Film crews and long-range pilots want a small camera drone, flown through video goggles, that also carries a full-quality action camera. The buyer is a distributor serving drone shops and rental houses. It sells spares too, so crash damage should stay in one cheap piece that a pilot changes outdoors with hand keys, without unsoldering or opening the electronics. The product is a ready-built four-rotor aircraft on six-inch propellers. Battery and action camera are the customer's own. Data sockets and the memory card must be reachable with the aircraft assembled. It flies in dry weather at 0 to 40 °C and lands on grass and gravel.

It must accept:
- a video unit of 33.5 x 33.5 x 13 mm, with M2 threads on a 20 mm square
- a flight camera 20 mm wide, with M2 side holes 16 mm apart
- two RP-SMA antennas and an 18 x 18 x 6 mm satellite receiver
- XT60 plugs and a 20 mm battery strap
- an action camera with the standard two-finger foot, and a light on a second foot of that kind

| Target | Value |
|---|---|
| Yearly volume | 1,500 |
| Works cost, without battery and action camera | 500 dollars at most |
| Dry mass | 570 g |
| Plan size, propellers turning, antennas off | within 420 x 350 mm |
| Supply | six cells, 22.2 V nominal |
| Full thrust per rotor | 17 N |
| Level speed | 100 km/h |
| Hover on a 1,500 mAh pack | 6 min |
| Battery up to 420 g | 35 N on its seat |
| Action camera up to 160 g | 16 N on its mount |
| Tilt of flight camera and receiver, to suit nose-down flight | 0 to 35° |
| View between front propellers, seen from above | 120° at every tilt |

The maker has general machining, sheet-metal, moulding and electronics shops, and suppliers for castings, forgings, stampings, extrusions, heat treatment and plating. Neither it nor they cut carbon-fibre laminates.

## Design

**What the flight loads amount to**

Four rotors at 17 N lift 68 N. With the heaviest battery and camera the aircraft weighs about 1.2 kg, or 12 N, so it can pull more than five times its weight. The battery seat must take 35 N and the camera mount 16 N. Crashes are harsher than any of this, so I decide first what should bend.

**Keeping the propellers out of the picture**

The motors stand at (±113, ±82.5) mm, wider than they are long. A square cross with the same 280 mm diagonal puts them at ±99 both ways. With the camera fully tilted, its lens then sees only 111° between the front propellers. Pushing the square out to ±113 makes that 106°, because the propellers move forward too. The wide layout gives 141° at full tilt and 152° level. The propellers sweep 378 x 317 mm, with 13 mm between front and rear discs.

They turn level with the fuselage, so the body stays narrow. The discs come no nearer than 37 mm to the centreline, and the body is at most 26 mm out, at the bulges beside the boards.

**A frame that gives at the arm**

A one-piece cross would save screws, but one bent corner would scrap it and mean stripping the aircraft. I use four separate arms, 10 x 6 mm, clamped between a 1.5 mm bottom plate and a 2.5 mm middle plate.

Carbon laminate would be lighter, but our shops can't cut it. Of the metals I choose 7075-T6, with a yield of 503 MPa. Three slots of 6, 4.8 and 3.6 mm lighten each arm, narrowing toward the root as the bending grows. The weakest section lies 70 mm from the motor, with a modulus of 6.4 x 6² / 6 = 38.4 mm³. Full thrust gives 17 x 70 / 38.4 = 31 MPa. The arm yields at 503 x 38.4 / 70 = 276 N; in 6061, at 276 MPa, it would bend at about 150 N. By estimate the plates outlast the arms, which is still to be tested.

The arms are symmetrical through their thickness. Two are turned over when fitted, so one drawing serves all four corners and the cost aim.

Plates and arms are drilled, routed and anodised. Pockets that leave a floor 0.9 mm thick lighten the upper two plates from below. If the whole 35 N sits mid-way on one 70 mm span of the top plate, its two solid rims, 4.5 x 2 mm each, carry 35 x 70 / 4 / 6 = 102 MPa.

**One long bay, 22 mm high**

The battery goes on top, because a rough landing could crush it under the belly. The video unit could sit above the two control boards, but their nuts end 18.8 mm above the deck, so 13 mm more would need a bay of about 32 mm. I put it behind them instead. The bay is 22 mm high, which leaves 2 mm above the tips of the board screws.

The order from nose to tail is camera, battery socket, boards, video unit, antennas. Moulded polycarbonate side shells, 1.3 mm thick, slide over the standoffs. Windows in them reach the flight controller's USB socket and the video unit's socket and card slot. At 1,500 sets a year the moulds are shared widely enough to beat machining or printing.

**Turning 22 volts into 17 newtons**

A 152 mm disc has 0.018 m², so 17 N takes at least 335 W of air power. I set the propeller's pitch at 81 mm: at 25,000 rpm it advances 34 m/s, or 121 km/h. A 60 mm pitch would stop at 90 km/h.

The motor drives the propeller directly and is wound for 1,500 rpm/V. At 25,000 rpm it needs 16.7 V, leaving 5.5 V for resistance. At 1,100 rpm/V it would need 22.7 V, more than the battery's nominal voltage. At 2,000 rpm/V the peak current would rise from 35 to 47 A. Its torque constant is 60 / (2π x 1,500) = 6.4 mN m/A, so 35 A gives 0.22 N m, or 580 W at the shaft. The propeller must therefore turn 58% of that into useful air power.

The stator is 25 mm across and has 17 stamped sheets of 0.35 mm, the thinnest our suppliers stamp. Fourteen magnets run 0.2 mm outside it, in a steel ring inside a turned 7075 bell. The shaft runs in two 684 bearings. A titanium shaft would save about 7 g on the whole aircraft; cost decides for hardened stainless 420. The propellers are moulded polycarbonate.

**Camera and receiver that follow the flight angle**

Both are set by hand from 0 to 40° and held by screw friction; servos would add mass for a setting made before take-off. The camera sits between silicone dampers in two milled cheeks. At 25,000 rpm the rotors shake at 417 Hz, which a rigid mount would pass straight to the picture. With the camera level, its front stands 7 mm ahead of the cheeks' frames, where it would meet an obstacle first. So each cheek has a toe that reaches 134 - 132.4 = 1.6 mm past the lens, but only low down, to stay out of the picture when the camera tilts up. The receiver's nylon tray tips rear edge down, so that its antenna faces the sky in nose-down flight.

**Mounts, feet and antennas**

One moulded TPU clevis serves over the nose and again under the tail, so one tool makes both. Between the nut's pocket and the washer's seat, its bolt presses on about 9.5 mm of finger width: 16 / (5 x 9.5) = 0.34 MPa. TPU guards cup the arm tips and form the feet. The antennas unscrew from a TPU block at the tail and rise at 34°.

**Current and wiring**

A steady climb at 4 x 16 = 64 A would overload the battery socket, which is rated 60 A. So the flight controller holds the steady draw to 4 x 14 = 56 A. Bursts take 4 x 35 = 140 A. Two 14 AWG leads, 80 mm long, join socket and speed controller in a loop that lets the top plate lift 40 mm. A 470 µF capacitor sits across the controller's supply. Three 18 AWG leads run along each arm on a rubber pad, under a smoked polycarbonate channel. At each motor a shrunk sleeve ties them to a tab of the base, 0.6 mm below the bell. The speed controller stands 4.1 mm above the deck, which conducts.

Camera, video unit, receiver, regulator, connectors and bearings are bought; we place both control boards ourselves.

**Building it, and changing an arm**

The middle plate lies upside down while arms and bottom plate go on. Motors, leads, boards and video unit follow, then nose, tail, shells and top. Propellers go on last.

Each arm's inner end is a fork round a board screw. To change an arm, the pilot draws four motor screws and two root screws, peels off the wire pad, slackens the board screw and slides the arm out. The leads stay soldered and the bay stays shut.

**Check against the brief**

- Field repair: met for a bent arm, with six screws drawn and one slackened. That the arm goes first is to be tested; a sideways blow of about 280 N on a propeller's nut would bend the motor's shaft instead. So the rotor is sold as a spare too; one screw under the arm guard frees it, without unsoldering.
- Access to sockets and card: met at the video unit, whose sides are open over 34.5 x 11.7 mm. The flight controller's window, 13 x 6.7 mm, leaves a USB-C plug of 12.35 x 6.5 mm only 0.1 mm above and below, so the tolerances on height are to be worked out.
- Listed interfaces: met for fit (screw holes on the listed patterns, receiver pocket 18.4 mm, antenna holes 6.5 mm, strap slots 24 mm, finger gaps 3.2 mm), but landing with a light is missed. The lower mount's fingers reach ground level, so with a light there the aircraft can't stand on its feet. The arm guards need taller feet, their height to be worked out from the largest light.
- Volume: not shown. The machine hours for 6,000 arms and 6,000 motors a year are to be worked out.
- Cost: not costed, and to be worked out against 500 dollars before release. The common arm, the common clevis and the stainless shafts serve it.
- Dry mass: missed. The estimate is 617 g against 570 g, the price of an aluminium frame. Titanium shafts would save only 7 g, so I ask the buyer: will 617 g do, plus what taller feet, the lens cover and the second strap add?
- Plan size: met, 378 x 317 mm within 420 x 350 mm.
- Supply: met at 22.2 V. The XT60 is rated 60 A at most, and the flight controller holds the steady draw to 56 A. Bursts of 140 A exceed that rating, so the socket's maker has to say how long it bears them. The socket's heating is to be tested, in bursts too. The flight controller's steady limit goes lower if that test demands it, and bursts are kept as short as it demands.
- Thrust and speed: to be tested.
- Hover: to be tested. At an estimated 10 A, 80% of 1.5 Ah lasts 7.2 min.
- Battery load: met, 102 MPa against 503 MPa. A single strap would hold the battery about 35 mm behind the middle of its seat. So a second strap comes in the box and holds its front, passed over the boards through the gaps that the bulges leave under the top plate. These are 22 - 19.8 = 2.2 mm high across 20 mm, where the rear strap's slots are 2 mm high. Threading the second strap and the grip of both are to be tested.
- Camera load: met at the bolt, 0.34 MPa where TPU bears several, and in the top plate's rims beneath, 3.5 x 2 mm each: 16 x 37 / 4 / 4.7 = 31 MPa against 503 MPa. Shake in the soft mount is to be tested.
- Tilt: met, 0 to 40° for both against 35°.
- Clear view: met between the propellers, 141° at worst against 120°. Seen from the lens's tip, the cheeks' toes stay at least 85° off its axis, and its picture of 155° ends at 77.5°. But from the rim of its glass their ends lie 2.8 mm ahead and 11.3 mm outward, at 76°, and at full tilt the cheeks' top corners stand at 69°. So the corners of the picture are to be checked at both ends of the tilt, and whatever shows there cut back.
- Weather, grass and gravel: to be tested, at 0 and 40 °C too. The bearings have shields but no seals; if grit gets in, sealed ones of the same size replace them.

Other weak spots remain. The speed controller relies on passing air, and would overheat at power in still air. The front strap fills much of the gaps above it, so its heating is to be tested with the strap on. On a full pack a blocked motor could draw 25.2 x 35 / 5.5 = 160 A, so the speed controller limits each motor to 35 A and throttles back as it heats. Its bridges are unproven at full current. There is no fuse, because a blown one would drop the aircraft. Instead, a current-limiting adapter comes in the box. The battery is plugged in through it the first time and after any crash, to show up a short on the ground. The 0.35 mm stator sheets lose more to eddy currents than thinner ones would, so their heat at 25,000 rpm belongs in the heating tests. Thrust pulls each rotor up against a rubber O-ring, so its lift needs measuring. A branch at the lens's height can still strike it above the cheeks' toes, so it needs a replaceable cover.

The model that follows doesn't have the taller feet or the lens cover yet. I hold its release for them, the costing, the heating tests that settle the current limits, a trial of the second strap and the buyer's answer on mass.

design.py (build123d, millimetres) builds the pieces and their assembly, and ends with product, the parts list, where each made piece names the folder of its shop programs. Part 1 of 2:

FILE: design.py
"""Six-inch cinematic FPV quadcopter. x points to its right, y to its nose, z up."""
import math
from functools import cache
from itertools import pairwise

from build123d import *


# ---- Frame. Heights of the fuselage's pieces count from the deck, the top of the middle plate.
MOTOR_X, MOTOR_Y, ARM_ANGLE = 113, 82.5, 29.5
BOTTOM_T, ARM_T, MIDDLE_T, BAY_H, TOP_T = 1.5, 6, 2.5, 22, 2
DECK = 18
ARM_TOP = -MIDDLE_T
ARM_UNDER = ARM_TOP - ARM_T
BELLY = ARM_UNDER - BOTTOM_T
ROOF = BAY_H + TOP_T
ARM_W, ARM_CORNER, PLATE_CORNER = 10, 1.6, 1.2
M2_HOLE, M25_HOLE, M3_HOLE, PRESS_NUT_HOLE, COUNTERSINK_D = 2.2, 2.7, 3.2, 4.2, 4.6
DRAFT, SHUT_OFF = 1, 4  # the second where a core shuts on the cavity
STANDOFF_D, STANDOFF_THREAD, POST_EDGE = 5, 8, 0.2
MID_POST, CLEVIS_NEAR, CLEVIS_FAR = (15.25, 35), (14.25, 67), (16, 104)
ROOT_BOLT, CHEEK_BOLT = (26, 36.5), (16, 95.5)
STACK = 30.5  # standard 30.5 x 30.5 board pattern
MOTOR_PCD, SHAFT_ROOM = 16, 7  # standard 16 x 16 motor pattern: four M3 on a 16 circle
ARM_TIP = [(-13, -5), (-11, -5.5), (-6.5, -9.8), (0, -9), (7.7, -9.8), (11, -6.4), (10.5, 0.3), (15.1, 7.2), (10.5, 12), (0, 9), (-6.5, 9.9), (-11, 5.5), (-13, 5)]
ARM_ROOT = [(30, 42), (23, 40.5), (14, 41.5), (10, 38), (9.5, 7.5), (15, 7.5), (18, 11), (22, 19.5), (30, 27.5)]  # inner end
FORK_L = 9  # open round the stack screw, so that an arm slides out once its other two screws are drawn
ARM_FLARE = -80
BOTTOM_EDGE = [(14, 41.5), (23, 40.5), (30, 42), (38, 45.5), (42.3, 38), (40, 34), (30, 27.5), (22, 19.5), (18, 11)]
EAR_EDGE = [(18.5, 46), (20.5, 42.5), (24, 41.3), (30, 42.3), (38, 45.7), (42.3, 38), (40, 33.7), (29.5, 26.5), (25.3, 19), (25.3, 14), (24, 8)]
NOSE_END, TAIL_END = 108, -114
MIDDLE_NOSE = [(11, 103), (11, NOSE_END), (17.5, NOSE_END), (17.5, 102), (19.5, 99), (19.5, 92), (17.5, 89), (17.5, 80), (15.5, 77), (15.5, 75), (18.5, 71)]
TOP_NOSE = [(8, 105.5), (12, NOSE_END), (19.5, NOSE_END), (19.5, 97), (15.5, 88), (15.5, 75), (18.5, 71)]
TAIL_EDGE = [(18.5, -78.5), (16.7, -82), (16.7, -89), (20.3, -97.5), (20.3, -107), (13.5, -110.5), (10.5, TAIL_END)]
DECK_VENTS = [(0, 8, 18), (56, 12, 20), (85, 12, 20), (-61.5, 13, 30)]  # y, width, length
# Windows and pockets lighten the frame where it carries little. The pockets lie in the plates' undersides, and are given by their right halves
ARM_SLOTS, MOTOR_WINDOW_D = [(-35, 14, 6), (-50.5, 13, 4.8), (-65.5, 13, 3.6)], 10  # the slots lie under the wire pad: place along the arm, length, width
ROOT_WINDOW = [(12, 31), (24, 31), (26, 28.5), (18, 19.5), (12, 19.5)]
BOTTOM_WINDOW = [*ROOT_WINDOW[1:-1], (10.5, 19.5), (10.5, 14.5)]
POCKET_FLOOR, POCKET_CORNER = 0.9, 2.2
MIDDLE_POCKETS = [[(9, 44.5), (13.5, 49), (13.5, 60.5), (10.3, 64), (10.3, 70), (12, 73), (12, 100)], [(12.5, -79.5), (12.5, -110)]]
CENTRE_POCKET = [*BOTTOM_WINDOW[:-1], (10.5, 10.5), (20, 8)]  # its front right quarter
TOP_POCKETS = [[(12, 73), (12, 102.5)], [(11, 38), (11, 31), (14, 26), (14, -25), (10.5, -30), (10.5, -40), (14, -45), (14, -77), (13, -80), (13, -98), (10.5, -101), (10.5, -109)]]
VENT_W, ROUND_VENT_Y, ROUND_VENT_D = 3, -2, 15
COMB_VENTS, COMB_PITCH, COMB_LENGTH = (17.5, -24.5, -46.5, -63), 6.3, 8
TAIL_VENT = [(4, -78.5), (4, -89.5), (7.7, -93)]
PAD_W, PAD_T, PAD_Y = 27.5, 2, (-72.5, 29.5)
PAD_NOTCH_D = 6.7  # round the heads of the two top screws beside the pad
TREAD_PITCH, TREAD_W, TREAD_H = 2.6, 1.8, 0.3  # the pad's diamond tread

# ---- Motor, 2506 outrunner
LUG_H, LUG_D, LUG_BLEND, BASE_CORE_D, BASE_COLLAR_D, TUBE_D = 3.5, 5.6, 2.2, 16, 13, 11
STATOR_Z, STATOR_D, SLOTS, TUBE_TOP = 7.2, 25, 12, 13.2
LAMINATION_T, LAMINATIONS = 0.35, 17
STATOR_H = LAMINATION_T * LAMINATIONS
YOKE_R, TOOTH_W, SHOE_R, SLOT_GAP, GLUE_GAP = 6.8, 1.9, 11.5, 1.5, 0.04
TUBE_FLAT, COAT_T = 0.2, 0.2  # the flat clocks the stator on its tube; the epoxy coat keeps the wire off the steel
DIMPLES, DIMPLE_R, DIMPLE_D, DIMPLE_H, DIMPLE_PRESS = 3, 6.6, 0.8, 0.15, 0.02  # interlock the sheets in the die
BEARING_BORE, BEARING_D, BEARING_W, BEARING_LAND_D = 4, 9, 4, 7.8  # 684
INNER_RING_D, BALL_D, BALL_PCD, RACE_PLAY = 5.6, 1.6, 6.5, 0.02
BEARING_Z, BEARING_SEAT = (2.4, TUBE_TOP - BEARING_W), BEARING_D - 0.012  # N7
AIR_GAP, MAGNET_T, MAGNET_H, MAGNET_ARC, POLES = 0.2, 0.9, 6.5, 21, 14
RING_BORE = STATOR_D + 2 * (AIR_GAP + MAGNET_T)
RING_D, RING_H, RING_TOP = 29.6, 9.2, 13.6  # its wall of 1.2 carries half a pole's flux at under 1.7 T
RIB_H, POCKET_ARC = 0.3, MAGNET_ARC + 0.3  # ribs in the ring space the magnets
BELL_Z, BELL_CEILING, BELL_TOP, BELL_LEDGE_D = 4.2, 15.3, 18.7, 26.8
BELL_BARREL = [(15.35, BELL_Z), (15.7, 10), (15.1, 15.7)]
BELL_CROWN = [(14.1, 16.7), (6.5, BELL_TOP)]
GATE_R, GATE_GROOVE_W, GATE_GROOVE_H = 4.6, 2, 0.7  # a groove in the propeller's seat takes the scar of its gate, so that the hub lies flat
WIDE_WINDOW = [(6.6, -1.6), (11.6, -7.2), (13.5, -2.6), (13.5, 2.6), (11.6, 7.2), (6.6, 1.6)]
NARROW_WINDOW = [(7.2, -1.3), (10.8, -4.2), (13.3, -2.2), (13.3, 2.2), (10.8, 4.2), (7.2, 1.3)]
WINDOW_CORNER, WINDOW_PAIRS, WINDOW_BEVEL = 1.1, 3, 0.4
SHAFT_D, SHAFT_PRESS, JOURNAL_FIT, COLLAR_D = 5, 0.03, 0.006, 6.6  # standard M5 propeller shaft
SHAFT_Z, SHAFT_TOP, SHAFT_THREAD_Z, SHAFT_TAP, SHAFT_HOLLOW = 1.6, 33.5, 24.5, 6, (2.05, 6)
LEAD_IN = 0.3

# ---- Propeller, 152 across with a pitch of 81. Each row: radius, leading edge (ahead, height), trailing edge (ahead, height), thickness, thickness at the trailing edge, and the power of the taper to it.
# The outer blade stays 1.2 thick and tapers late, as the shop moulds no polycarbonate wall under 1
HUB_D, HUB_H, HUB_BORE, BLADES = 13.4, 7, 5.1, 3
BLADE = [(6.4, 4.9, 4.5, -4.9, 2.9, 4.8, 2, 2), (7.6, 4.4, 5.1, -4.6, 2.4, 3.7, 1, 2), (10, 4.5, 5.9, -4.9, 1.75, 3.1, 0.65, 2),  # the root flares into the hub
         (13.5, 5.2, 6.7, -5.8, 1.15, 2.65, 0.5, 2), (18, 6.4, 7.35, -7.1, 0.8, 2.2, 0.4, 3), (25, 7.8, 7.7, -8.1, 0.8, 1.8, 0.4, 4), (35, 8.3, 7.2, -8.3, 1.2, 1.45, 0.4, 6),
         (46, 7.3, 5.8, -7.7, 1.6, 1.25, 0.4, 7), (58, 5.1, 4.55, -6.8, 1.9, 1.2, 0.4, 8), (68, 2.2, 3.55, -6.1, 2.0, 1.2, 0.4, 7), (73, -0.2, 2.95, -5.7, 2.0, 1.2, 0.4, 5), (75.8, -2.6, 2.5, -5.4, 2.0, 1.2, 0.4, 3)]
CAMBER, THICKEST_AT, CHORD_STEPS = 0.04, 0.25, [0, 0.15, 0.3, 0.5, 0.75, 0.87, 0.95, 1]  # shares of the chord; the steps are their roots, close at the nose so that it comes out round
PROP_ANGLE = {1: -58, -1: -2}

# ---- Arm guard and wire guard
GUARD_WALL, GUARD_PLAY, GUARD_FLOOR, GUARD_SEAT, FOOT_SCALE, HEAD_ROOM = 1.4, 0.1, 1.5, 1, 0.36, 6.2
# Two opposite motor screws pass through the guard and clamp metal to metal; the other two hold the guard on thin seats. No tip can come within 1.3 of the winding
MOTOR_SCREW_SEATS = [0, GUARD_SEAT, 0, GUARD_SEAT]
FOOT_H = DECK + ARM_UNDER - GUARD_FLOOR
WIRE_D, WIRE_PAD, WIRE_PAD_U = 2, (50, 8.6, 1.5), -52
WIRE_GUARD, WIRE_GUARD_WALL, WIRE_GUARD_U = (35, 8.6, 3.2), 1, -57
WIRE_Z, WIRE_PITCH = WIRE_PAD[2] + WIRE_D / 2 + 0.05, WIRE_D + 0.05
# The sleeve is shrunk round the leads and a tab of the motor's base, which holds them down under the bell's lip
SLEEVE_L, SLEEVE_U, SLEEVE_WALL = 16, -10.7, 0.4  # the place is that of its mouth, under the stator
TAB_U, TAB_W, TAB_T, TAB_CORNER = -15.5, 5, 0.8, 1
TAB_TOP = SLEEVE_WALL + TAB_T
SPLICE_Z, ENAMELLED_D, ENAMELLED_BEND = TAB_TOP + WIRE_D / 2, 0.6, 1.5  # the winding's three ends are bent down to the tab, and each has an insulated splice to its lead

# ---- Nose: outlines are (y, height above the deck).
CHEEK_X, CHEEK_T, CHEEK_BOSS = 12.5, 5, 1.8
CHEEK_EDGE = [(80, 0), (108.3, 0), (108.3, -2.6), (112.3, -8.3), (116, -9.5), (134, -9.5), (134, -4.5), (121.5, -2.3), (125, 6.5), (120, ROOF), (108.3, ROOF), (108.3, BAY_H), (80, BAY_H)]  # its low toe reaches past the lens of the level camera
CHEEK_WINDOW = [(83.5, 2.5), (88.5, 2.5), (91.5, 6), (99, 6), (102.5, 2.5), (110, 2.5), (115.3, -2.6), (118.2, -2.3), (121.8, 6.5), (117.8, 20.6), (111, 20.6), (106.5, 16.5), (100.5, 16.5), (97.5, 19.5), (83.5, 19.5)]
CHEEK_CORNER = 1.1
CHEEK_BOSSES = [(99, 108.3, 14, BAY_H + 4), (91.5, 99, -2, 8)]  # y from, to; z from, to
BAR_AT, BAR_D, BAR_THREAD = (115.5, -6), 4, 7
CAMERA_PIVOT, CAMERA_W, CAMERA_HOLES, CAMERA_TILT, CAMERA_RANGE = (116, 1), 20, 16, 25, 40  # standard 20 mm camera
DAMPER_PLUG, DAMPER_LIP, DAMPER_RECESS = 2.7, 1, 0.5
DAMPER_RECESSES = [[(102.5, 11), (104, 15), (111.7, 19.8), (117.2, 19.8), (119.6, 11)], [(109.5, 7), (115.5, -1.8), (117.7, -1.6), (120.6, 7)]]

# ---- Side shell: its plan is (x, y), the rest (y, z).
SHELL_WALL, SHELL_X, SHELL_Y = 1.3, 18.4, (-99.2, 79.8)
SHELL_CORNER = SHELL_WALL / 2
SHELL_HALF = [(24, 8), (25.3, 14), (25.3, 16.5), (19.5, 24), (19.5, 39.5), (SHELL_X, 41.3)]
SHELL_FRONT = [(SHELL_X, 70.5), (15.2, 74), (15.2, 90)]
SHELL_REAR = [(SHELL_X, -79), (16.5, -82), (16.5, -89), (20.3, -97), (20.3, -110)]
BULGE_ROOF = [(10, 19.8), (16, 21.5), (24.5, 21.9)]
ROOM_ROOF = [BULGE_ROOF[0], (17, 21.55), BULGE_ROOF[-1]]  # inside, the roof breaks clear of the wall's corner
SLEEVE_BORE, SLEEVE_D = 5.3, 8
KNUCKLE, KNUCKLE_Z = [(20.3, -99), (20.3, -106.7), (19, -108), (11.7, -107.8), (11.7, -100.2), (19, -99)], (2.6, 9.4)  # round the tail standoff, between bracket and antenna block
STRAP_SLOT, WIRE_NOTCH = (-68, -44, 20, BAY_H + 1), (17.5, 26, -1, 4.6)
USB_WINDOW = (-6.5, 6.5, 11.5, 18.2)  # passes the body of a standard USB-C plug, 12.35 x 6.5
UNIT_WINDOW, UNIT_RAIL = (-78.5, -44, -1, 13.3), (-80, -42, 0, 1.6)
RELIEF_H = 0.6
RELIEFS = [[(50, 0.3), (70, 0.3), (70, 4), (62, 4), (59, 8.5), (53.5, 8.5), (50, 5)], [(53, 21.6), (59, 15.3), (70, 15.3), (70, 21.6)],
           [(-78.8, 14), (-72.5, 14), (-69.5, 17.5), (-78.8, 17.5)], [(-43.3, 2.2), (-39, 2.2), (-39, 12.5), (-43.3, 12.5)]]
BULGE_PANEL, WAIST_PANEL = [(-7, 0.3), (7, 0.3), (7, 4), (5.5, 5.5), (-5.5, 5.5), (-7, 4)], [(-88.7, 0.3), (-82.3, 0.3), (-82.3, 17), (-88.7, 17)]
HOOD = [(10, 0.3), (17.3, 0.3), (17.3, 4.7), (22.5, 4.7), (17.3, 10.5), (12, 10.5), (10, 8.5)]  # a pad at each end of the bulge, which runs out over the wires' notch
DIAMOND_Y, DIAMOND_Z, DIAMOND = -32, 6, 4.5

# ---- Clevis: standard three-finger action camera mount
CLEVIS_T, CLEVIS_Y, CLEVIS_AXIS, CLEVIS_R, CLEVIS_W = 3, 85.5, 8.8, 6.7, 20.6
FINGER_GAP, FINGER_T, FINGER_FOOT, CLEVIS_BORE = 3.2, 3, 17.5, 5.2
FINGER_ROOM = 7.9  # the gaps' floors are hollowed about the bolt for the standard finger's R7.5
NUT_POCKET, NUT_POCKET_DEPTH, WASHER_SEAT, FINGER_LEAN = 8.1, 3.5, 9, math.tan(math.radians(0.6))
CLEVIS_EDGE = [(8, 105.5), (12, NOSE_END), (19.5, NOSE_END), (19.5, 97), (15.5, 88), (15.5, 75), (18, 71), (18, 63.3), (10.7, 63.3), (10.7, 68), (7.5, 73)]
PLINTH, GUSSET, GUSSET_Y = (28, 23, 1), (14.5, 2, 3), 7.2

# ---- Tail
TAIL_SEAM, BRACKET_FLOOR, BRACKET_FLOOR_Y, EAR_X = 9.5, 2.5, -124.3, 12.2
TAIL_POST = [(11.7, -107), (11.7, -100), (20.3, -100), (20.3, -106.7)]
BRACKET_PLAN = [(9, -110.5), *TAIL_POST, (16.7, -110.3), (16.7, -115.3), (15.5, -116.8), (15.5, -134), (EAR_X, -134), (EAR_X, -113)]
BRACKET_SIDE = [(-99, 0), (-130, 0), (-132.6, BRACKET_FLOOR), (-132.4, 6), (-128.8, TAIL_SEAM), (-99, TAIL_SEAM)]
DIPOLE_HOLE, CABLE_NOTCH = (-120.5, 5.2, 3.2), 5
BRACKET_CORING, CORING_D, CORING_H = (13.6, -110.9), 2.6, 7.3
TRAY_PIVOT, TRAY_RANGE = (-127, 4), 40
TRAY_SIDE = [(2.27, -1.5), (2.27, 8.4), (-3.5, 8.4), (-5.5, 6.2), (-13, 6.2), (-15, 8.4), (-19.4, 8.4), (-21.4, 4.9), (-15.9, -3.6), (0.5, -3.6)]  # its lower front face meets the bracket's floor at full tilt
TRAY_FLOOR, TRAY_CLIP = 2, (6, 2.2, 0.9)
TONGUE, PIVOT_BOSS_D, INSERT_D, INSERT_L = (16, 6, 3), 5.6, 3, 3
TRAY_HOLLOW = [(-9.7, 9.7, -24, -3), (-6.2, 6.2, -4, -1.5)]
GPS_W, GPS_H, GPS_Y, GPS_PLAY = 18, 6, -8.2, 0.2
BLOCK_PLAN = [(9, -109), *TAIL_POST, (16.5, -110.7), (13.2, -112), (12.3, -123.5)]
BLOCK_ROOM, BLOCK_WALL, BLOCK_ROOF, BLOCK_HOLE = [(10.6, -95), (10.6, -122)], 2, 1.2, (-115.5, 13, 3)
ANTENNA_AT, ANTENNA_RISE, ANTENNA_SPREAD = (5.6, -118.8, 18), 34, 18.3
SMA_D, SMA_HOLE, SMA_AF, SMA_PLUG_Z = 6.35, 6.5, 8, (2.5, 10.5)  # standard RP-SMA, 1/4-36
JACK_POCKET, JACK_HEX_H = SMA_AF + 0.1, 2  # holds four flats of the jack's hexagon, and is open below for the mould's core
STEM_D, CAP_Z, CAP_ROLLS = 4, 168, (48, 66)
CAP_W, CAP_UP, CAP_DOWN, CAP_WALL, CAP_NECK, CAP_PLAY = 15.6, 8, 12, 1.2, 3.5, 0.1

# ---- Electrics
BOARD_T, GROMMET_HOLE, GROMMET_D, GROMMET_FOOT, GROMMET_H, SHORT_GROMMET_H, PRESS_NUT_H = 1.6, 4, 6, 2.6, 7.5, 5.8, 1.5
ESC_Z = PRESS_NUT_H + GROMMET_FOOT
FC_Z = ESC_Z + GROMMET_H
ESC_EDGE = [(10.5, 23.5), (12.5, 20), (17.5, 20), (21.5, 15.5), (21.5, -15.5), (17.5, -20), (12.5, -20), (10.5, -23.5)]
PHASE_PAD_X, PHASE_PAD_Y, BATTERY_PAD = 19.3, (2, 6, 10), (6.5, 20.3)
FC_W, FC_L, FC_CORNER = 38, 38, 3.5
HARNESS_PLUG_X, AIR_PLUG_X = -5, 6.2  # on top of the flight controller
GPS_PLUG_X, BUZZER_PLUG_X = -8.7, 9.7  # underneath, to either side of the speed controller's socket
CAPACITOR_D, CAPACITOR_L, CAPACITOR_LEGS = 10, 15.5, 5
UNIT_Y, UNIT_W, UNIT_H, UNIT_HOLES = -61.5, 33.5, 13, 20  # standard 20 x 20 pattern
UNIT_Z = 4  # the air unit stands clear of the lower clevis's screws, whose tips rise as they squeeze it
XT60_Y, XT60_BODY, XT60_SCREWS, XT60_PINS = 44, (15.8, 8.2, 12.5), 20.5, 7.2  # standard XT60E panel socket
REGULATOR_Y, REGULATOR_SCREWS, AUX_SOCKET, AUX_Y = 61.3, 20.4, (9, 3.4), 65
BEZEL_T, BEZEL_EDGE = 1, [(6.8, 71), (8.6, 65.5), (9.8, 63), (12.6, 63), (12.6, 58.8)]
BUZZER_Y = -90
MOTOR_AMPS = 14  # steady, for each motor

UP = (Align.CENTER, Align.CENTER, Align.MIN)


def both_sides(half):
    """A closed outline from its right half."""
    return [*half, *[(-x, y) for x, y in reversed(half)]]


def both_ends(half):
    """A side's points, nose to tail, from those of its front half."""
    return [*half, *[(x, -y) for x, y in reversed(half)]]


def pair(x, y):
    return [(x, y), (-x, y)]


def four(x, y):
    return [(x, y), (-x, y), (-x, -y), (x, -y)]


def turned(point, angle):
    c, s = math.cos(math.radians(angle)), math.sin(math.radians(angle))
    return point[0] * c - point[1] * s, point[0] * s + point[1] * c


def on_arm(point):
    """A point of the plan as the front right arm has it: along and across the arm from the motor."""
    return turned((point[0] - MOTOR_X, point[1] - MOTOR_Y), -ARM_ANGLE)


def outline(points, corner=0):
    """A face through the points, its corners rounded."""
    area = sum(a[0] * b[1] - b[0] * a[1] for a, b in zip(points, [*points[1:], points[0]]))
    with BuildSketch(mode=Mode.PRIVATE) as face:
        Polygon(*(points if area > 0 else points[::-1]), align=None)
        if corner:
            fillet(face.vertices(), corner)
    return face.sketch


def window(y0, y1, z0, z1, corner=0):
    return outline([(y0, z0), (y1, z0), (y1, z1), (y0, z1)], corner)


def slots(lines):
    with BuildSketch(mode=Mode.PRIVATE) as face:
        for line in lines:
            SlotArc(Edge.make_line(*line) if len(line) == 2 else Edge.make_three_point_arc(*line), VENT_W)
    return face.sketch


def revolved(profile):
    """A round piece from its section (radius, z)."""
    with BuildPart(mode=Mode.PRIVATE) as part:
        with BuildSketch(Plane.XZ):
            add(outline(profile))
        revolve(axis=Axis.Z)
    return part.part


def other_hand(piece, plane=Plane.YZ):
    with BuildPart() as part:
        add(mirror(piece, plane, mode=Mode.PRIVATE))
    return part.part


POSTS = [*four(*MID_POST), *pair(*CLEVIS_NEAR), *pair(CLEVIS_FAR[0], -CLEVIS_FAR[1])]
TAIL_POSTS = POSTS[-2:]
STACK_BOLTS = four(STACK / 2, STACK / 2)
LOWER_CLEVIS_NUTS = pair(CLEVIS_NEAR[0], -CLEVIS_NEAR[1])
PRESS_NUTS = [*four(*ROOT_BOLT), *STACK_BOLTS, *LOWER_CLEVIS_NUTS]
UNIT_BOLTS = [(x, UNIT_Y + y) for x, y in four(UNIT_HOLES / 2, UNIT_HOLES / 2)]
MOTOR_BOLTS = [turned((MOTOR_PCD / 2, 0), 45 + 90 * k) for k in range(4)]
DECK_VENT_LINES = [[(x, y - COMB_LENGTH / 2), (x, y + COMB_LENGTH / 2)] for y in COMB_VENTS for x in (-COMB_PITCH, 0, COMB_PITCH)]


# ---- Frame
def make_arm():
    """In a crash it bends at its slots before any plate yields, and is replaced alone."""
    with BuildPart() as arm:
        with BuildSketch():
            add(outline([*ARM_TIP, (ARM_FLARE, ARM_W / 2), *map(on_arm, ARM_ROOT), (ARM_FLARE, -ARM_W / 2)], ARM_CORNER))
            Circle(MOTOR_WINDOW_D / 2, mode=Mode.SUBTRACT)
            with Locations(*MOTOR_BOLTS, *map(on_arm, (MID_POST, ROOT_BOLT))):
                Circle(M3_HOLE / 2, mode=Mode.SUBTRACT)
            u, v = on_arm(STACK_BOLTS[0])
            SlotCenterPoint((u - FORK_L / 2, v), (u, v), M3_HOLE, mode=Mode.SUBTRACT)
            add(outline([*map(on_arm, ROOT_WINDOW)], POCKET_CORNER), mode=Mode.SUBTRACT)
            for along, length, width in ARM_SLOTS:
                with Locations((along, 0)):
                    SlotOverall(length, width, mode=Mode.SUBTRACT)
        extrude(amount=ARM_T / 2, both=True)
    return arm.part


def make_bottom_plate():
    with BuildPart() as plate:
        with BuildSketch():
            add(outline(both_sides(both_ends(BOTTOM_EDGE)), PLATE_CORNER))
            with Locations(*four(*MID_POST), *four(*ROOT_BOLT), *STACK_BOLTS):
                Circle(M3_HOLE / 2, mode=Mode.SUBTRACT)
            SlotOverall(DECK_VENTS[0][2], DECK_VENTS[0][1], rotation=90, mode=Mode.SUBTRACT)
            with PolarLocations(0, 2):
                add(outline(both_sides(BOTTOM_WINDOW), POCKET_CORNER), mode=Mode.SUBTRACT)
        extrude(amount=BOTTOM_T)
    return plate.part


def make_middle_plate():
    with BuildPart() as plate:
        with BuildSketch():
            add(outline(both_sides([*MIDDLE_NOSE, *both_ends(EAR_EDGE), *TAIL_EDGE]), PLATE_CORNER))
            with Locations(*POSTS, *pair(*CHEEK_BOLT)):
                Circle(M3_HOLE / 2, mode=Mode.SUBTRACT)
            with Locations(*PRESS_NUTS):
                Circle(PRESS_NUT_HOLE / 2, mode=Mode.SUBTRACT)
            for y, width, length in DECK_VENTS:
                with Locations((0, y)):
                    SlotOverall(length, width, rotation=90, mode=Mode.SUBTRACT)
        extrude(amount=MIDDLE_T)
        with BuildSketch():
            for half in [*MIDDLE_POCKETS, both_ends(CENTRE_POCKET)]:
                add(outline(both_sides(half), POCKET_CORNER))
        extrude(amount=MIDDLE_T - POCKET_FLOOR, mode=Mode.SUBTRACT)
        with Locations(*[Location(at, (180, 0, 0)) for at in UNIT_BOLTS]):
            CounterSinkHole(M3_HOLE / 2, COUNTERSINK_D / 2, counter_sink_angle=90)
    return plate.part


def make_top_plate():
    with BuildPart() as plate:
        with BuildSketch():
            add(outline(both_sides([*TOP_NOSE, *TAIL_EDGE]), PLATE_CORNER))
            with Locations(*POSTS, *pair(*CLEVIS_FAR)):
                Circle(M3_HOLE / 2, mode=Mode.SUBTRACT)
            with Locations(*pair(XT60_SCREWS / 2, XT60_Y)):
                Circle(M25_HOLE / 2, mode=Mode.SUBTRACT)
            with Locations(*pair(REGULATOR_SCREWS / 2, REGULATOR_Y)):
                Circle(M2_HOLE / 2, mode=Mode.SUBTRACT)
            with Locations((0, XT60_Y)):
                RectangleRounded(XT60_BODY[0] + 0.3, XT60_BODY[1] + 0.3, PLATE_CORNER, mode=Mode.SUBTRACT)
            with Locations((0, AUX_Y)):
                RectangleRounded(AUX_SOCKET[0] + 0.4, AUX_SOCKET[1] + 0.4, PLATE_CORNER, mode=Mode.SUBTRACT)
            ring = (ROUND_VENT_D - VENT_W) / 2
            arcs = [[(x, y + ROUND_VENT_Y) for x, y in (turned((ring, 0), side + a) for a in (-62, 0, 62))] for side in (90, 270)]
            tails = [[(side * x, y) for x, y in TAIL_VENT[k:k + 2]] for side in (1, -1) for k in (0, 1)]
            add(slots([*DECK_VENT_LINES, *arcs, *tails]), mode=Mode.SUBTRACT)
        extrude(amount=TOP_T)
        with BuildSketch():
            for half in TOP_POCKETS:
                add(outline(both_sides(half), POCKET_CORNER))
        extrude(amount=TOP_T - POCKET_FLOOR, mode=Mode.SUBTRACT)
    return plate.part


def make_bezel():
    with BuildPart() as bezel:
        with BuildSketch():
            add(outline(both_sides(BEZEL_EDGE), PLATE_CORNER))
            with Locations(*pair(REGULATOR_SCREWS / 2, REGULATOR_Y)):
                Circle(M2_HOLE / 2, mode=Mode.SUBTRACT)
            with Locations((0, AUX_Y)):
                RectangleRounded(AUX_SOCKET[0] + 0.4, AUX_SOCKET[1] + 0.4, PLATE_CORNER, mode=Mode.SUBTRACT)
        extrude(amount=BEZEL_T)
    return bezel.part


def make_battery_pad():
    with BuildPart() as pad:
        with BuildSketch() as plan:
            add(window(-PAD_W / 2, PAD_W / 2, *PAD_Y, 1))
            add(slots(DECK_VENT_LINES), mode=Mode.SUBTRACT)
            with Locations((0, ROUND_VENT_Y)):
                Circle(ROUND_VENT_D / 2, mode=Mode.SUBTRACT)
            with Locations(*pair(MID_POST[0], -MID_POST[1])):
                Circle(PAD_NOTCH_D / 2, mode=Mode.SUBTRACT)
        extrude(amount=PAD_T - TREAD_H)
        face, reach = plan.face(), range(-30, 31)
        spots = [at for at in (turned((i * TREAD_PITCH, j * TREAD_PITCH), 45) for i in reach for j in reach) if abs(at[0]) < PAD_W / 2 and face.is_inside(at) and min(wire.distance_to(at) for wire in face.wires()) > 0.75 * TREAD_W]
        with BuildSketch(Plane.XY.offset(PAD_T - TREAD_H)):
            with Locations(*spots):
                Rectangle(TREAD_W, TREAD_W, rotation=45)
        extrude(amount=TREAD_H)
    return pad.part


def tapped_post(d, length, thread, depth, core):
    """A round spacer, drilled through and tapped at both ends."""
    with BuildPart() as post:
        Cylinder(d / 2, length, align=(Align.CENTER, Align.CENTER, Align.MIN))
        chamfer(post.edges().filter_by(GeomType.CIRCLE), POST_EDGE)
        Cylinder(core / 2, 2 * length, mode=Mode.SUBTRACT)
        with Locations((0, 0, depth / 2), (0, 0, length - depth / 2)):
            Cylinder(thread / 2, depth, mode=Mode.SUBTRACT)
    return post.part


def make_standoff():
    return tapped_post(STANDOFF_D, BAY_H, 3, STANDOFF_THREAD, 2.5)


def make_nose_bar():
    return tapped_post(BAR_D, 2 * CHEEK_X, 2.5, BAR_THREAD, 2.05)


# ---- Nose
def make_right_cheek():
    with BuildPart() as cheek:
        with BuildSketch(Plane.YZ.offset(CHEEK_X)) as frame:
            add(outline(CHEEK_EDGE))
            fillet([v for v in frame.vertices() if abs(v.X - CHEEK_EDGE[1][0]) > 0.1 and v.X > CHEEK_EDGE[0][0] + 1], CHEEK_CORNER)
            add(outline(CHEEK_WINDOW, CHEEK_CORNER), mode=Mode.SUBTRACT)
            with Locations(*[(CHEEK_EDGE[1][0] + way[0], z + way[1]) for z, way in ((0, (-0.7, -0.7)), (BAY_H, (-0.7, 0.7)))]):
                Circle(CHEEK_CORNER, mode=Mode.SUBTRACT)  # reliefs for the plates' ends
            with Locations(BAR_AT):
                Circle(M25_HOLE / 2, mode=Mode.SUBTRACT)
        extrude(amount=CHEEK_T + CHEEK_BOSS)
        with BuildSketch(Plane.YZ.offset(CHEEK_X + CHEEK_T)):
            add(window(70, 140, -15, 30))
            for boss in CHEEK_BOSSES:
                add(window(*boss), mode=Mode.SUBTRACT)
        extrude(amount=CHEEK_BOSS, mode=Mode.SUBTRACT)
        with Locations((*CLEVIS_FAR, BAY_H), (*CHEEK_BOLT, 0)):
            Cylinder(3 / 2, 16, mode=Mode.SUBTRACT)
    return cheek.part


def make_left_cheek():
    return other_hand(make_right_cheek())


def camera_screw_at(tilt):
    y, z = turned((0, CAMERA_HOLES), tilt)
    return CAMERA_PIVOT[0] + y, CAMERA_PIVOT[1] + z


def make_right_damper():
    over = math.degrees((M2_HOLE - 2) / 2 / CAMERA_HOLES)
    with BuildPart() as damper:
        with BuildSketch(Plane.YZ.offset(CAMERA_W / 2)):
            add(outline(CHEEK_WINDOW, CHEEK_CORNER))
            offset(amount=DAMPER_LIP)
        extrude(amount=CHEEK_X - CAMERA_W / 2)
        with BuildSketch(Plane.YZ.offset(CHEEK_X)):
            add(outline(CHEEK_WINDOW, CHEEK_CORNER))
        extrude(amount=DAMPER_PLUG)
        with BuildSketch(Plane.YZ.offset(CHEEK_X + DAMPER_PLUG)):
            for recess in DAMPER_RECESSES:
                add(outline(recess, 0.8))
        extrude(amount=-DAMPER_RECESS, mode=Mode.SUBTRACT)
        with BuildSketch(Plane.YZ):
            with Locations(CAMERA_PIVOT):
                Circle(M2_HOLE / 2)
            SlotArc(Edge.make_three_point_arc(*map(camera_screw_at, (over, CAMERA_RANGE / 2, CAMERA_RANGE - over))), M2_HOLE)
        extrude(amount=CHEEK_X + CHEEK_T, mode=Mode.SUBTRACT)
    return damper.part


def make_left_damper():
    return other_hand(make_right_damper())


# ---- Side shells
def shell_plan(inset):
    side = [*SHELL_FRONT[::-1], *both_ends(SHELL_HALF[::-1]), *SHELL_REAR]
    with BuildSketch(mode=Mode.PRIVATE) as plan:
        add(outline([*side, (-20, side[-1][1]), (-20, side[0][1])]))
        if inset:
            offset(amount=-inset, kind=Kind.INTERSECTION)
    return plan.sketch


def shell_body(inset, z0=-1, z1=BAY_H + 1, ridge=BULGE_ROOF):
    """All that lies inside the right shell's skin, or inside a surface that far below it."""
    roof = [(y, z - inset) for y, z in both_sides(ridge[::-1])]
    with BuildPart(mode=Mode.PRIVATE) as body:
        with BuildSketch(Plane.XY.offset(z0)):
            add(shell_plan(inset))
        extrude(amount=z1 - z0)
        with BuildSketch(Plane.YZ.offset(SHELL_X - SHELL_WALL)):
            add(outline([*roof, (roof[-1][0], z1 + 5), (roof[0][0], z1 + 5)]))
        extrude(amount=12, dir=(1, 0, -math.tan(math.radians(2 * DRAFT))), mode=Mode.SUBTRACT)
    return body.part


def shell_room():
    """The inside of the right shell, rounded where the bulge's roof meets its walls"""
    with BuildPart(mode=Mode.PRIVATE) as room:
        add(shell_body(SHELL_WALL, ridge=ROOM_ROOF))
        under_roof = [edge for edge in room.edges() if edge.center().X > SHELL_X - SHELL_WALL + 0.1 and BAY_H / 2 < edge.bounding_box().min.Z < BAY_H]
        fillet([edge for edge in under_roof if edge.bounding_box().size.Y > 0.1], SHELL_CORNER)
    return room.part


def sleeve_pins():
    """The bores by which a shell slides over its three standoffs."""
    with BuildPart(mode=Mode.PRIVATE) as pins:
        with Locations(*both_ends([MID_POST]), TAIL_POSTS[0]):
            Cone(SLEEVE_BORE / 2, SLEEVE_BORE / 2 + BAY_H * math.tan(math.radians(0.55)), BAY_H, align=(Align.CENTER, Align.CENTER, Align.MIN))
    return pins.part


@cache
def make_right_shell():
    x, y = MID_POST
    with BuildPart() as shell:
        add(shell_body(0, 0, BAY_H))
        add(shell_room(), mode=Mode.SUBTRACT)
        add(extrude(window(0, 30, *SHELL_Y), BAY_H, mode=Mode.PRIVATE), mode=Mode.INTERSECT)
        with BuildPart(mode=Mode.PRIVATE) as sleeves:
            with BuildSketch() as roots:
                add(window(0, 30, y - SLEEVE_D, y + 0.7 * SLEEVE_D))
                add(shell_plan(SHELL_WALL / 4), mode=Mode.INTERSECT)
                add(shell_plan(SHELL_WALL), mode=Mode.SUBTRACT)
                with Locations((x, y)):
                    Circle(SLEEVE_D / 2)
                    Trapezoid(SLEEVE_D + 0.6, 3.5, 85, rotation=90, align=(Align.CENTER, Align.MAX))
                fillet([v for v in roots.vertices() if SHELL_X - SHELL_WALL < v.X < SHELL_X and abs(v.Y - y) < SLEEVE_D / 2 + 0.5], SHELL_CORNER)
                mirror(about=Plane.XZ)
            extrude(amount=BAY_H)
            with BuildSketch(Plane.XZ):
                add(outline([(11, 0.5), (19, 0.2), (19, BAY_H - 0.2), (11, BAY_H - 0.5)]))
            extrude(amount=50, both=True, mode=Mode.INTERSECT)
        add(sleeves.part)
        with BuildPart(mode=Mode.PRIVATE) as knuckle:
            extrude(outline(KNUCKLE), BAY_H)
            with BuildSketch(Plane.XZ):
                add(outline([(11, KNUCKLE_Z[0] + 0.15), (19, KNUCKLE_Z[0]), (21, KNUCKLE_Z[0]), (21, KNUCKLE_Z[1]), (19, KNUCKLE_Z[1]), (11, KNUCKLE_Z[1] - 0.15)]))
            extrude(amount=120, mode=Mode.INTERSECT)
        add(knuckle.part)
        add(sleeve_pins(), mode=Mode.SUBTRACT)
        with BuildPart(mode=Mode.PRIVATE) as hoods:
            with BuildSketch(Plane.YZ.offset(SHELL_HALF[1][0])) as hood:
                add(outline(HOOD))
                mirror(about=Plane.YZ)
            extrude(amount=RELIEF_H, taper=45)
            extrude(hood.sketch, amount=-5.5, taper=-DRAFT)
            add(shell_body(SHELL_WALL / 4), mode=Mode.SUBTRACT)
        add(hoods.part)
        with BuildSketch(Plane.YZ.offset(SHELL_X)):
            for relief in RELIEFS:
                add(outline(relief))
        extrude(amount=RELIEF_H, taper=45)
        with BuildSketch(Plane.YZ.offset(SHELL_HALF[0][0])):
            add(outline(BULGE_PANEL))
        with BuildSketch(Plane.YZ.offset(SHELL_REAR[1][0])):
            add(outline(WAIST_PANEL))
        with BuildSketch(Plane.YZ.offset(SHELL_HALF[-2][0])):
            with Locations((DIAMOND_Y, DIAMOND_Z)):
                Rectangle(DIAMOND, DIAMOND, rotation=45)
        extrude(amount=RELIEF_H, taper=45)
        with BuildSketch(Plane.YZ.offset(SHELL_X - 3)):
            add(window(*STRAP_SLOT))
            add(window(*UNIT_WINDOW, 1))
            add(window(*WIRE_NOTCH, 1))
            add(window(-WIRE_NOTCH[1], -WIRE_NOTCH[0], *WIRE_NOTCH[2:], 1))
        extrude(amount=12, taper=-2 * DRAFT, mode=Mode.SUBTRACT)
        with BuildSketch(Plane.YZ.offset(SHELL_X - SHELL_WALL / 2)):
            add(window(*UNIT_RAIL))
        extrude(amount=SHELL_WALL)
    return shell.part


def make_left_shell():
    with BuildPart() as shell:
        add(mirror(make_right_shell(), Plane.YZ, mode=Mode.PRIVATE))
        with BuildSketch(Plane.YZ.offset(-SHELL_X - 3)):
            add(window(*USB_WINDOW, 1))
        extrude(amount=-6, mode=Mode.SUBTRACT)
    return shell.part


# ---- Action camera clevis, over the nose and under the tail
def clevis_pins(side):
    """The bore from one side to the middle: nut pocket on the left, washer seat on the right."""
    face = Plane((side * CLEVIS_W / 2, CLEVIS_Y, CLEVIS_AXIS), x_dir=(0, 0, 1), z_dir=(-side, 0, 0))
    with BuildPart(mode=Mode.PRIVATE) as pin:
        with BuildSketch(face):
            Circle(CLEVIS_BORE / 2 + 0.1)
        extrude(amount=CLEVIS_W / 2, taper=0.55)
        with BuildSketch(face):
            Circle(WASHER_SEAT / 2) if side > 0 else RegularPolygon(NUT_POCKET / 2 + 0.05, 6, major_radius=False)
        extrude(amount=0.8 if side > 0 else NUT_POCKET_DEPTH, taper=DRAFT)
    return pin.part


def finger_room():
    """The two gaps, down to the base and round the tips of a camera's fingers."""
    top = CLEVIS_AXIS + FINGER_ROOM
    with BuildPart(mode=Mode.PRIVATE) as room:
        with BuildSketch(Plane.YZ):
            add(window(CLEVIS_Y - PLINTH[1], CLEVIS_Y + PLINTH[1], CLEVIS_T, top))
            with Locations((CLEVIS_Y, CLEVIS_AXIS)):
                Circle(FINGER_ROOM)
        extrude(amount=CLEVIS_W / 2, both=True)
        with BuildSketch(Plane.XZ):
            with Locations(*pair((FINGER_T + FINGER_GAP) / 2, 0)):
                add(outline(both_sides([(FINGER_GAP / 2, 0), (FINGER_GAP / 2 + FINGER_LEAN * top, top)])))
        extrude(amount=150, both=True, mode=Mode.INTERSECT)
    return room.part


def make_clevis():
    top, root = CLEVIS_AXIS + CLEVIS_R, CLEVIS_T
    with BuildPart() as clevis:
        with BuildSketch(Plane.YZ):
            with Locations((CLEVIS_Y, CLEVIS_AXIS)):
                Circle(CLEVIS_R)
            shoulder = turned((CLEVIS_R, 0), 15)
            add(outline([(CLEVIS_Y + y, z) for y, z in both_sides([(FINGER_FOOT / 2, 1), (shoulder[0], CLEVIS_AXIS + shoulder[1])])]))
        extrude(amount=CLEVIS_W / 2, both=True)
        with BuildSketch(Plane.XZ):
            add(outline(both_sides([(CLEVIS_W / 2, 0), (CLEVIS_W / 2 - FINGER_LEAN * (top + 1), top + 1)])))
        extrude(amount=150, both=True, mode=Mode.INTERSECT)
        with BuildSketch(Plane.XY.offset(root)):
            with Locations((0, CLEVIS_Y)):
                Rectangle(*PLINTH[:2])
        extrude(amount=PLINTH[2], taper=50)
        with BuildSketch(Plane.XZ.offset(-CLEVIS_Y)):
            add(outline(both_sides([(GUSSET[0], root - 1), (GUSSET[0], root), (CLEVIS_W / 2 - 1, root + GUSSET[2])])))
        gusset = extrude(amount=GUSSET[1] / 2, both=True, mode=Mode.PRIVATE)
        with Locations((0, -GUSSET_Y, 0), (0, GUSSET_Y, 0)):
            add(gusset)
        with BuildSketch():
            add(outline(both_sides(CLEVIS_EDGE), 1))
            with Locations(*pair(*CLEVIS_NEAR), *pair(*CLEVIS_FAR)):
                Circle(M3_HOLE / 2, mode=Mode.SUBTRACT)
        extrude(amount=CLEVIS_T)
        add(finger_room(), mode=Mode.SUBTRACT)
        for side in (1, -1):
            add(clevis_pins(side), mode=Mode.SUBTRACT)
    return clevis.part


# ---- Tail
def bracket_holes():
    with BuildSketch(mode=Mode.PRIVATE) as holes:
        with Locations(TRAY_PIVOT):
            Circle(M2_HOLE / 2)
        with Locations(DIPOLE_HOLE[:2]):
            RectangleRounded(DIPOLE_HOLE[2], DIPOLE_HOLE[2], 0.5)
    return holes.sketch

def make_tail_bracket():
    with BuildPart() as bracket:
        with BuildSketch(Plane.XY.offset(BRACKET_FLOOR)):
            add(outline(both_sides(BRACKET_PLAN)))
            add(window(-25, 25, KNUCKLE[2][1] - 0.3, 0), mode=Mode.SUBTRACT)
        extrude(amount=TAIL_SEAM - BRACKET_FLOOR, taper=DRAFT)
        with BuildSketch():
            add(outline(both_sides(BRACKET_PLAN)))
            with Locations(*TAIL_POSTS):
                Circle(SLEEVE_BORE / 2, mode=Mode.SUBTRACT)
        extrude(amount=BRACKET_FLOOR)
        with BuildSketch():
            add(window(-EAR_X, EAR_X, BRACKET_FLOOR_Y, BRACKET_PLAN[-1][1]))
        extrude(amount=BRACKET_FLOOR)
        with BuildSketch(Plane.YZ):
            add(outline(BRACKET_SIDE))
        extrude(amount=25, both=True, mode=Mode.INTERSECT)
        with BuildSketch(Plane.YZ):
            add(bracket_holes())
        extrude(amount=25, both=True, mode=Mode.SUBTRACT)
        with BuildSketch(Plane.XY.offset(TAIL_SEAM - 3)):
            add(window(-CABLE_NOTCH / 2, CABLE_NOTCH / 2, -116, -108))
        extrude(amount=4, taper=-10, mode=Mode.SUBTRACT)
        with BuildSketch():
            with Locations(*pair(*BRACKET_CORING)):
                Circle(CORING_D / 2)
        extrude(amount=CORING_H, taper=DRAFT, mode=Mode.SUBTRACT)
    return bracket.part


def tray_pocket():
    """Room for the receiver, and the notches for its cable in wall and tongue."""
    with BuildPart(mode=Mode.PRIVATE) as pocket:
        with BuildSketch(Plane.XY.offset(TRAY_FLOOR)):
            with Locations((0, GPS_Y)):
                Rectangle(GPS_W + 2 * GPS_PLAY, GPS_W + 2 * GPS_PLAY)
        extrude(amount=10, taper=-DRAFT)
        with BuildSketch(Plane.XY.offset(TRAY_FLOOR + 1)):
            add(window(-CABLE_NOTCH / 2, CABLE_NOTCH / 2, 0, TONGUE[1]))
        extrude(amount=9, taper=-DRAFT)
        with BuildSketch(Plane.XY.offset(-TONGUE[2])):
            add(window(0.3 - CABLE_NOTCH / 2, CABLE_NOTCH / 2 - 0.3, PIVOT_BOSS_D / 2 + 0.2, TONGUE[1] + 1))
        extrude(amount=TRAY_FLOOR + 10 + TONGUE[2], taper=-DRAFT)
    return pocket.part


def tray_hollow():
    """The tray is open underneath, between its side walls."""
    with BuildPart(mode=Mode.PRIVATE) as hollow:
        with BuildSketch(Plane.XY.offset(TRAY_FLOOR - 1.8)):
            for part in TRAY_HOLLOW:
                add(window(*part))
        extrude(amount=-6, taper=-DRAFT)
    return hollow.part


def make_tray():
    with BuildPart() as tray:
        with BuildSketch(Plane.YZ):
            add(outline(TRAY_SIDE))
        extrude(amount=EAR_X, both=True, taper=0.6)
        with BuildSketch(Plane.YZ):
            Circle(PIVOT_BOSS_D / 2)
        extrude(amount=EAR_X, both=True, taper=0.6)
        with BuildSketch(Plane.YZ):
            add(window(0, TONGUE[1], -TONGUE[2] / 2, TONGUE[2] / 2))
        extrude(amount=TONGUE[0] / 2, both=True, taper=0.6)
        with BuildSketch(Plane.YZ):
            add(window(TRAY_SIDE[6][0], TRAY_SIDE[6][0] + TRAY_CLIP[1], 6, TRAY_SIDE[6][1] + TRAY_CLIP[2]))
        extrude(amount=TRAY_CLIP[0] / 2, both=True)
        add(tray_pocket(), mode=Mode.SUBTRACT)
        add(tray_hollow(), mode=Mode.SUBTRACT)
        with Locations(*[Location((side * EAR_X, 0, 0), (0, 90, 0)) for side in (1, -1)]):
            Cylinder(INSERT_D / 2, 2 * (INSERT_L + 0.5), mode=Mode.SUBTRACT)
    return tray.part


def antenna_plane(side):
    """The seat of an antenna on the block: z along the antenna, x level."""
    rise, spread = math.radians(ANTENNA_RISE), math.radians(ANTENNA_SPREAD)
    along = (side * math.sin(spread) * math.cos(rise), -math.cos(spread) * math.cos(rise), math.sin(rise))
    return Plane((side * ANTENNA_AT[0], *ANTENNA_AT[1:]), x_dir=(math.cos(spread), side * math.sin(spread), 0), z_dir=along)


def block_room():
    with BuildPart(mode=Mode.PRIVATE) as room:
        with BuildSketch(Plane.XY.offset(TAIL_SEAM)):
            add(outline(both_sides(BLOCK_ROOM)))
        extrude(amount=BAY_H - BLOCK_ROOF - TAIL_SEAM, taper=SHUT_OFF)
        for side in (1, -1):
            split(bisect_by=antenna_plane(side).offset(-BLOCK_WALL), keep=Keep.BOTTOM)
        flat, corner = JACK_POCKET / 2, JACK_POCKET / math.sqrt(3)
        with BuildPart(mode=Mode.PRIVATE) as pockets:
            with BuildSketch(antenna_plane(1).offset(-BLOCK_WALL)):
                add(window(-JACK_POCKET, JACK_POCKET, -corner / 2, 2 * corner))
                add(outline([(0, corner), *both_sides([(flat, corner / 2), (flat + 0.15, -corner)])]), mode=Mode.SUBTRACT)
            extrude(amount=-JACK_HEX_H)
            split(bisect_by=Plane.YZ)
            mirror(about=Plane.YZ)
        add(pockets.part, mode=Mode.SUBTRACT)
    return room.part


def make_antenna_block():
    with BuildPart() as block:
        with BuildSketch(Plane.XY.offset(TAIL_SEAM)):
            add(outline(both_sides(BLOCK_PLAN)))
            with Locations(*TAIL_POSTS):
                Circle(STANDOFF_D / 2, mode=Mode.SUBTRACT)
        extrude(amount=BAY_H - TAIL_SEAM, taper=0.6)
        for side in (1, -1):
            split(bisect_by=antenna_plane(side), keep=Keep.BOTTOM)
        add(block_room(), mode=Mode.SUBTRACT)
        with Locations(antenna_plane(1), antenna_plane(-1)):
            Cylinder(SMA_HOLE / 2, 2 * BLOCK_WALL + 1, mode=Mode.SUBTRACT)
        with Locations(Location((0, *BLOCK_HOLE[:2]), (0, 90, 0))):
            Cylinder(BLOCK_HOLE[2] / 2, 30, mode=Mode.SUBTRACT)
    return block.part


def cap_body(inset):
    """Half of the antenna's faceted head, on the +x side of its seam."""
    lean, slope = math.tan(math.radians(DRAFT)), CAP_W / 2 / CAP_UP
    facets = [*[((CAP_W, 0, 0), (1, y, z * slope)) for y in (1, -1) for z in (1, -1)], *[((0, y * CAP_W / 2, 0), (lean, y, 0)) for y in (1, -1)], ((0, 0, CAP_UP), (lean, 0, 1)),
              ((0, 0, (CAP_NECK - inset if inset else 0) - CAP_DOWN), (lean, 0, -1))]
    with BuildPart(mode=Mode.PRIVATE) as body:
        Box(CAP_W / 2 - inset, 2 * CAP_W, 2 * CAP_W, align=(Align.MIN, Align.CENTER, Align.CENTER))
        for point, normal in facets:
            split(bisect_by=Plane(point, z_dir=normal).offset(-inset), keep=Keep.BOTTOM)
    return body.part


def cap_room():
    """The hollow of a half, its corners rounded with half the wall"""
    with BuildPart(mode=Mode.PRIVATE) as room:
        add(cap_body(CAP_WALL))
        fillet([edge for edge in room.edges() if edge.center().X > 0.1], CAP_WALL / 2)
    return room.part


def make_cap_half():
    with BuildPart() as cap:
        add(cap_body(0))
        add(cap_room(), mode=Mode.SUBTRACT)
        Cylinder(STEM_D / 2 + CAP_PLAY, CAP_DOWN + 1, align=(Align.CENTER, Align.CENTER, Align.MAX), mode=Mode.SUBTRACT)
    return cap.part


# ---- Arm fittings
def guard_edge(grow):
    with BuildSketch(mode=Mode.PRIVATE) as edge:
        add(outline(ARM_TIP[1:-1]))
        offset(amount=grow, kind=Kind.INTERSECTION)
        split(bisect_by=Plane.YZ.offset(max(ARM_TIP)[0] + grow - 0.1), keep=Keep.BOTTOM)
    return edge.sketch


def head_rooms():
    with BuildPart(mode=Mode.PRIVATE) as rooms:
        for (x, y), seat in zip(MOTOR_BOLTS, MOTOR_SCREW_SEATS):
            with BuildSketch(Plane((x, y, -seat))):
                Circle(HEAD_ROOM / 2)
            extrude(amount=-GUARD_FLOOR - FOOT_H, taper=-DRAFT)
    return rooms.part


def make_guard_a():
    """Cups the arm's tip and is the foot; z = 0 is the arm's underside."""
    skin = guard_edge(GUARD_PLAY + GUARD_WALL)
    with BuildPart() as guard:
        with BuildSketch(Plane.XY.offset(-GUARD_FLOOR)):
            add(skin)
        with BuildSketch(Plane.XY.offset(-GUARD_FLOOR - FOOT_H)):
            add(scale(skin, FOOT_SCALE, about=(0, 0, 0), mode=Mode.PRIVATE))
        loft(ruled=True)
        with BuildSketch(Plane.XY.offset(-GUARD_FLOOR)):
            add(skin)
        extrude(amount=GUARD_FLOOR + ARM_T, taper=DRAFT)
        with BuildSketch():
            add(guard_edge(GUARD_PLAY))
            add(window(-20, 0, -ARM_W / 2 - 0.6, ARM_W / 2 + 0.6))
        extrude(amount=ARM_T, taper=-DRAFT, mode=Mode.SUBTRACT)
        with BuildSketch(Plane.XZ):
            add(outline([(-14, 0), (-5, ARM_T + 0.5), (-14, ARM_T + 0.5)]))
        extrude(amount=15, both=True, mode=Mode.SUBTRACT)
        with BuildSketch():
            Circle(SHAFT_ROOM / 2)
        extrude(amount=-FOOT_H + 1, taper=15, mode=Mode.SUBTRACT)
        add(head_rooms(), mode=Mode.SUBTRACT)
        with Locations(*MOTOR_BOLTS):
            Cylinder(M3_HOLE / 2, 3 * GUARD_SEAT, mode=Mode.SUBTRACT)
    return guard.part


def make_guard_b():
    return other_hand(make_guard_a(), Plane.XZ)


def make_wire_pad():
    with BuildPart() as pad:
        with BuildSketch():
            RectangleRounded(*WIRE_PAD[:2], 1)
        extrude(amount=WIRE_PAD[2])
    return pad.part


def make_wire_guard():
    length, width, height = WIRE_GUARD
    with BuildPart() as guard:
        with BuildSketch(Plane.YZ) as channel:
            Rectangle(width, height, align=(Align.CENTER, Align.MIN))
            fillet(channel.vertices().group_by(Axis.Y)[-1], WIRE_GUARD_WALL)
            Rectangle(width - 2 * WIRE_GUARD_WALL, height - WIRE_GUARD_WALL, align=(Align.CENTER, Align.MIN), mode=Mode.SUBTRACT)
        extrude(amount=length / 2, both=True)
    return guard.part


# ---- Motor
def motor_foot(tab=False):
    """The base's plan: its core and four lugs, with or without the leads' tab."""
    with BuildSketch(mode=Mode.PRIVATE) as foot:
        Circle(BASE_CORE_D / 2)
        with Locations(*MOTOR_BOLTS):
            Circle(LUG_D / 2)
        if tab:
            add(window(TAB_U, 0, -TAB_W / 2, TAB_W / 2, TAB_CORNER))
        offset(amount=LUG_BLEND)
        offset(amount=-LUG_BLEND)
    return foot.sketch


def make_motor_base():
    seat, land, tube = BEARING_SEAT / 2, BEARING_LAND_D / 2, TUBE_D / 2
    low, high = BEARING_Z[0] + BEARING_W, BEARING_Z[1]
    with BuildPart() as base:
        add(revolved([(seat + LEAD_IN, 0), (BASE_COLLAR_D / 2, 0), (BASE_COLLAR_D / 2, STATOR_Z), (tube, STATOR_Z), (tube, TUBE_TOP - LEAD_IN), (tube - LEAD_IN, TUBE_TOP), (seat + LEAD_IN, TUBE_TOP),
                      (seat, TUBE_TOP - LEAD_IN), (seat, high), (land, high), (land, low), (seat, low), (seat, LEAD_IN)]))
        with BuildSketch():
            add(motor_foot())
            Circle(BASE_COLLAR_D / 2, mode=Mode.SUBTRACT)
        extrude(amount=LUG_H)
        with BuildSketch(Plane.XY.offset(SLEEVE_WALL)):
            add(motor_foot(tab=True))
            Circle(BASE_COLLAR_D / 2, mode=Mode.SUBTRACT)
        extrude(amount=TAB_T)
        with Locations(*MOTOR_BOLTS):
            Cylinder(3 / 2, 2 * LUG_H, mode=Mode.SUBTRACT)
        with BuildSketch(Plane.XY.offset(STATOR_Z)):
            add(window(-tube, tube, tube - TUBE_FLAT, TUBE_D))
        extrude(amount=TUBE_TOP - STATOR_Z, mode=Mode.SUBTRACT)
    return base.part


def stator_slot():
    """One slot, centred on +x, open to the air gap."""
    half = 180 / SLOTS
    neck = turned((SHOE_R, 0), half)
    lip = (neck[0] + (neck[1] - SLOT_GAP / 2) * math.tan(math.radians(half)), SLOT_GAP / 2)
    upper = [turned((YOKE_R, -TOOTH_W / 2), half), turned((SHOE_R, -TOOTH_W / 2), half), lip, (STATOR_D / 2 + 0.6, SLOT_GAP / 2)]
    return both_ends(upper)


def stator_face():
    with BuildSketch(mode=Mode.PRIVATE) as face:
        Circle((TUBE_D + GLUE_GAP) / 2)
        add(window(-TUBE_D, TUBE_D, (TUBE_D + GLUE_GAP) / 2 - TUBE_FLAT, TUBE_D), mode=Mode.SUBTRACT)
        bore = face.sketch
        Circle(STATOR_D / 2)
        add(bore, mode=Mode.SUBTRACT)
        with PolarLocations(0, SLOTS, 180 / SLOTS):
            add(outline(stator_slot()), mode=Mode.SUBTRACT)
    return face.sketch


def make_lamination():
    with BuildPart() as lamination:
        extrude(stator_face(), amount=LAMINATION_T, dir=(0, 0, 1))
        with PolarLocations(DIMPLE_R, DIMPLES):
            Cylinder((DIMPLE_D + DIMPLE_PRESS) / 2, LAMINATION_T + DIMPLE_H, align=UP)
            Cylinder(DIMPLE_D / 2, DIMPLE_H, align=UP, mode=Mode.SUBTRACT)
    return lamination.part


def make_stator_coat():
    """Lines the slots and covers both ends of the teeth; z = 0 is the stator's middle."""
    with BuildPart() as coat:
        with BuildSketch():
            Circle(STATOR_D / 2 - COAT_T)
            Circle(BASE_COLLAR_D / 2 + 0.1, mode=Mode.SUBTRACT)
            with PolarLocations(0, SLOTS, 180 / SLOTS):
                add(offset(outline(stator_slot()), -COAT_T, kind=Kind.INTERSECTION, mode=Mode.PRIVATE), mode=Mode.SUBTRACT)
        extrude(amount=STATOR_H / 2 + COAT_T, both=True)
        extrude(stator_face(), amount=STATOR_H / 2, both=True, mode=Mode.SUBTRACT)
        with PolarLocations(DIMPLE_R, DIMPLES):
            Cylinder((DIMPLE_D + DIMPLE_PRESS) / 2, STATOR_H / 2 + DIMPLE_H, align=UP, mode=Mode.SUBTRACT)
    return coat.part


def make_winding():
    """Twelve coils of enamelled wire, the ring of their links and their three ends; z = 0 is the stator's middle."""
    splice = SPLICE_Z - STATOR_Z - STATOR_H / 2
    with BuildPart() as wire_end:
        with BuildLine(Plane.XZ):
            FilletPolyline((SLEEVE_U - ENAMELLED_BEND, splice), (SLEEVE_U + ENAMELLED_BEND, splice), (SLEEVE_U + ENAMELLED_BEND, -STATOR_H / 2 - 1), radius=ENAMELLED_BEND)
        with BuildSketch(Plane.YZ.offset(SLEEVE_U - ENAMELLED_BEND)):
            with Locations((0, splice)):
                Circle(ENAMELLED_D / 2)
        sweep()
    with BuildPart() as coil:
        for r, width, end in ((YOKE_R + COAT_T + 0.1, 3.6, 1), (SHOE_R - COAT_T - 0.1, 5.8, 1.7)):
            with BuildSketch(Plane.YZ.offset(r)):
                RectangleRounded(width, STATOR_H + 2 * end, end + 0.3)
        loft(ruled=True)
        Box(2 * STATOR_D, TOOTH_W + 2 * COAT_T, STATOR_H + 2 * COAT_T, mode=Mode.SUBTRACT)
    with BuildPart() as winding:
        with PolarLocations(0, SLOTS):
            add(coil.part)
        add(revolved([(r, z - STATOR_H / 2) for r, z in ((8.6, -1.9), (10, -1.9), (10, -0.7), (8.6, -0.7))]))
        with GridLocations(0, WIRE_PITCH, 1, 3):
            add(wire_end.part)
    return winding.part


def crown_height(r):
    (rim, rim_z), (boss, top) = BELL_CROWN
    return top + (r - boss) * (rim_z - top) / (rim - boss)
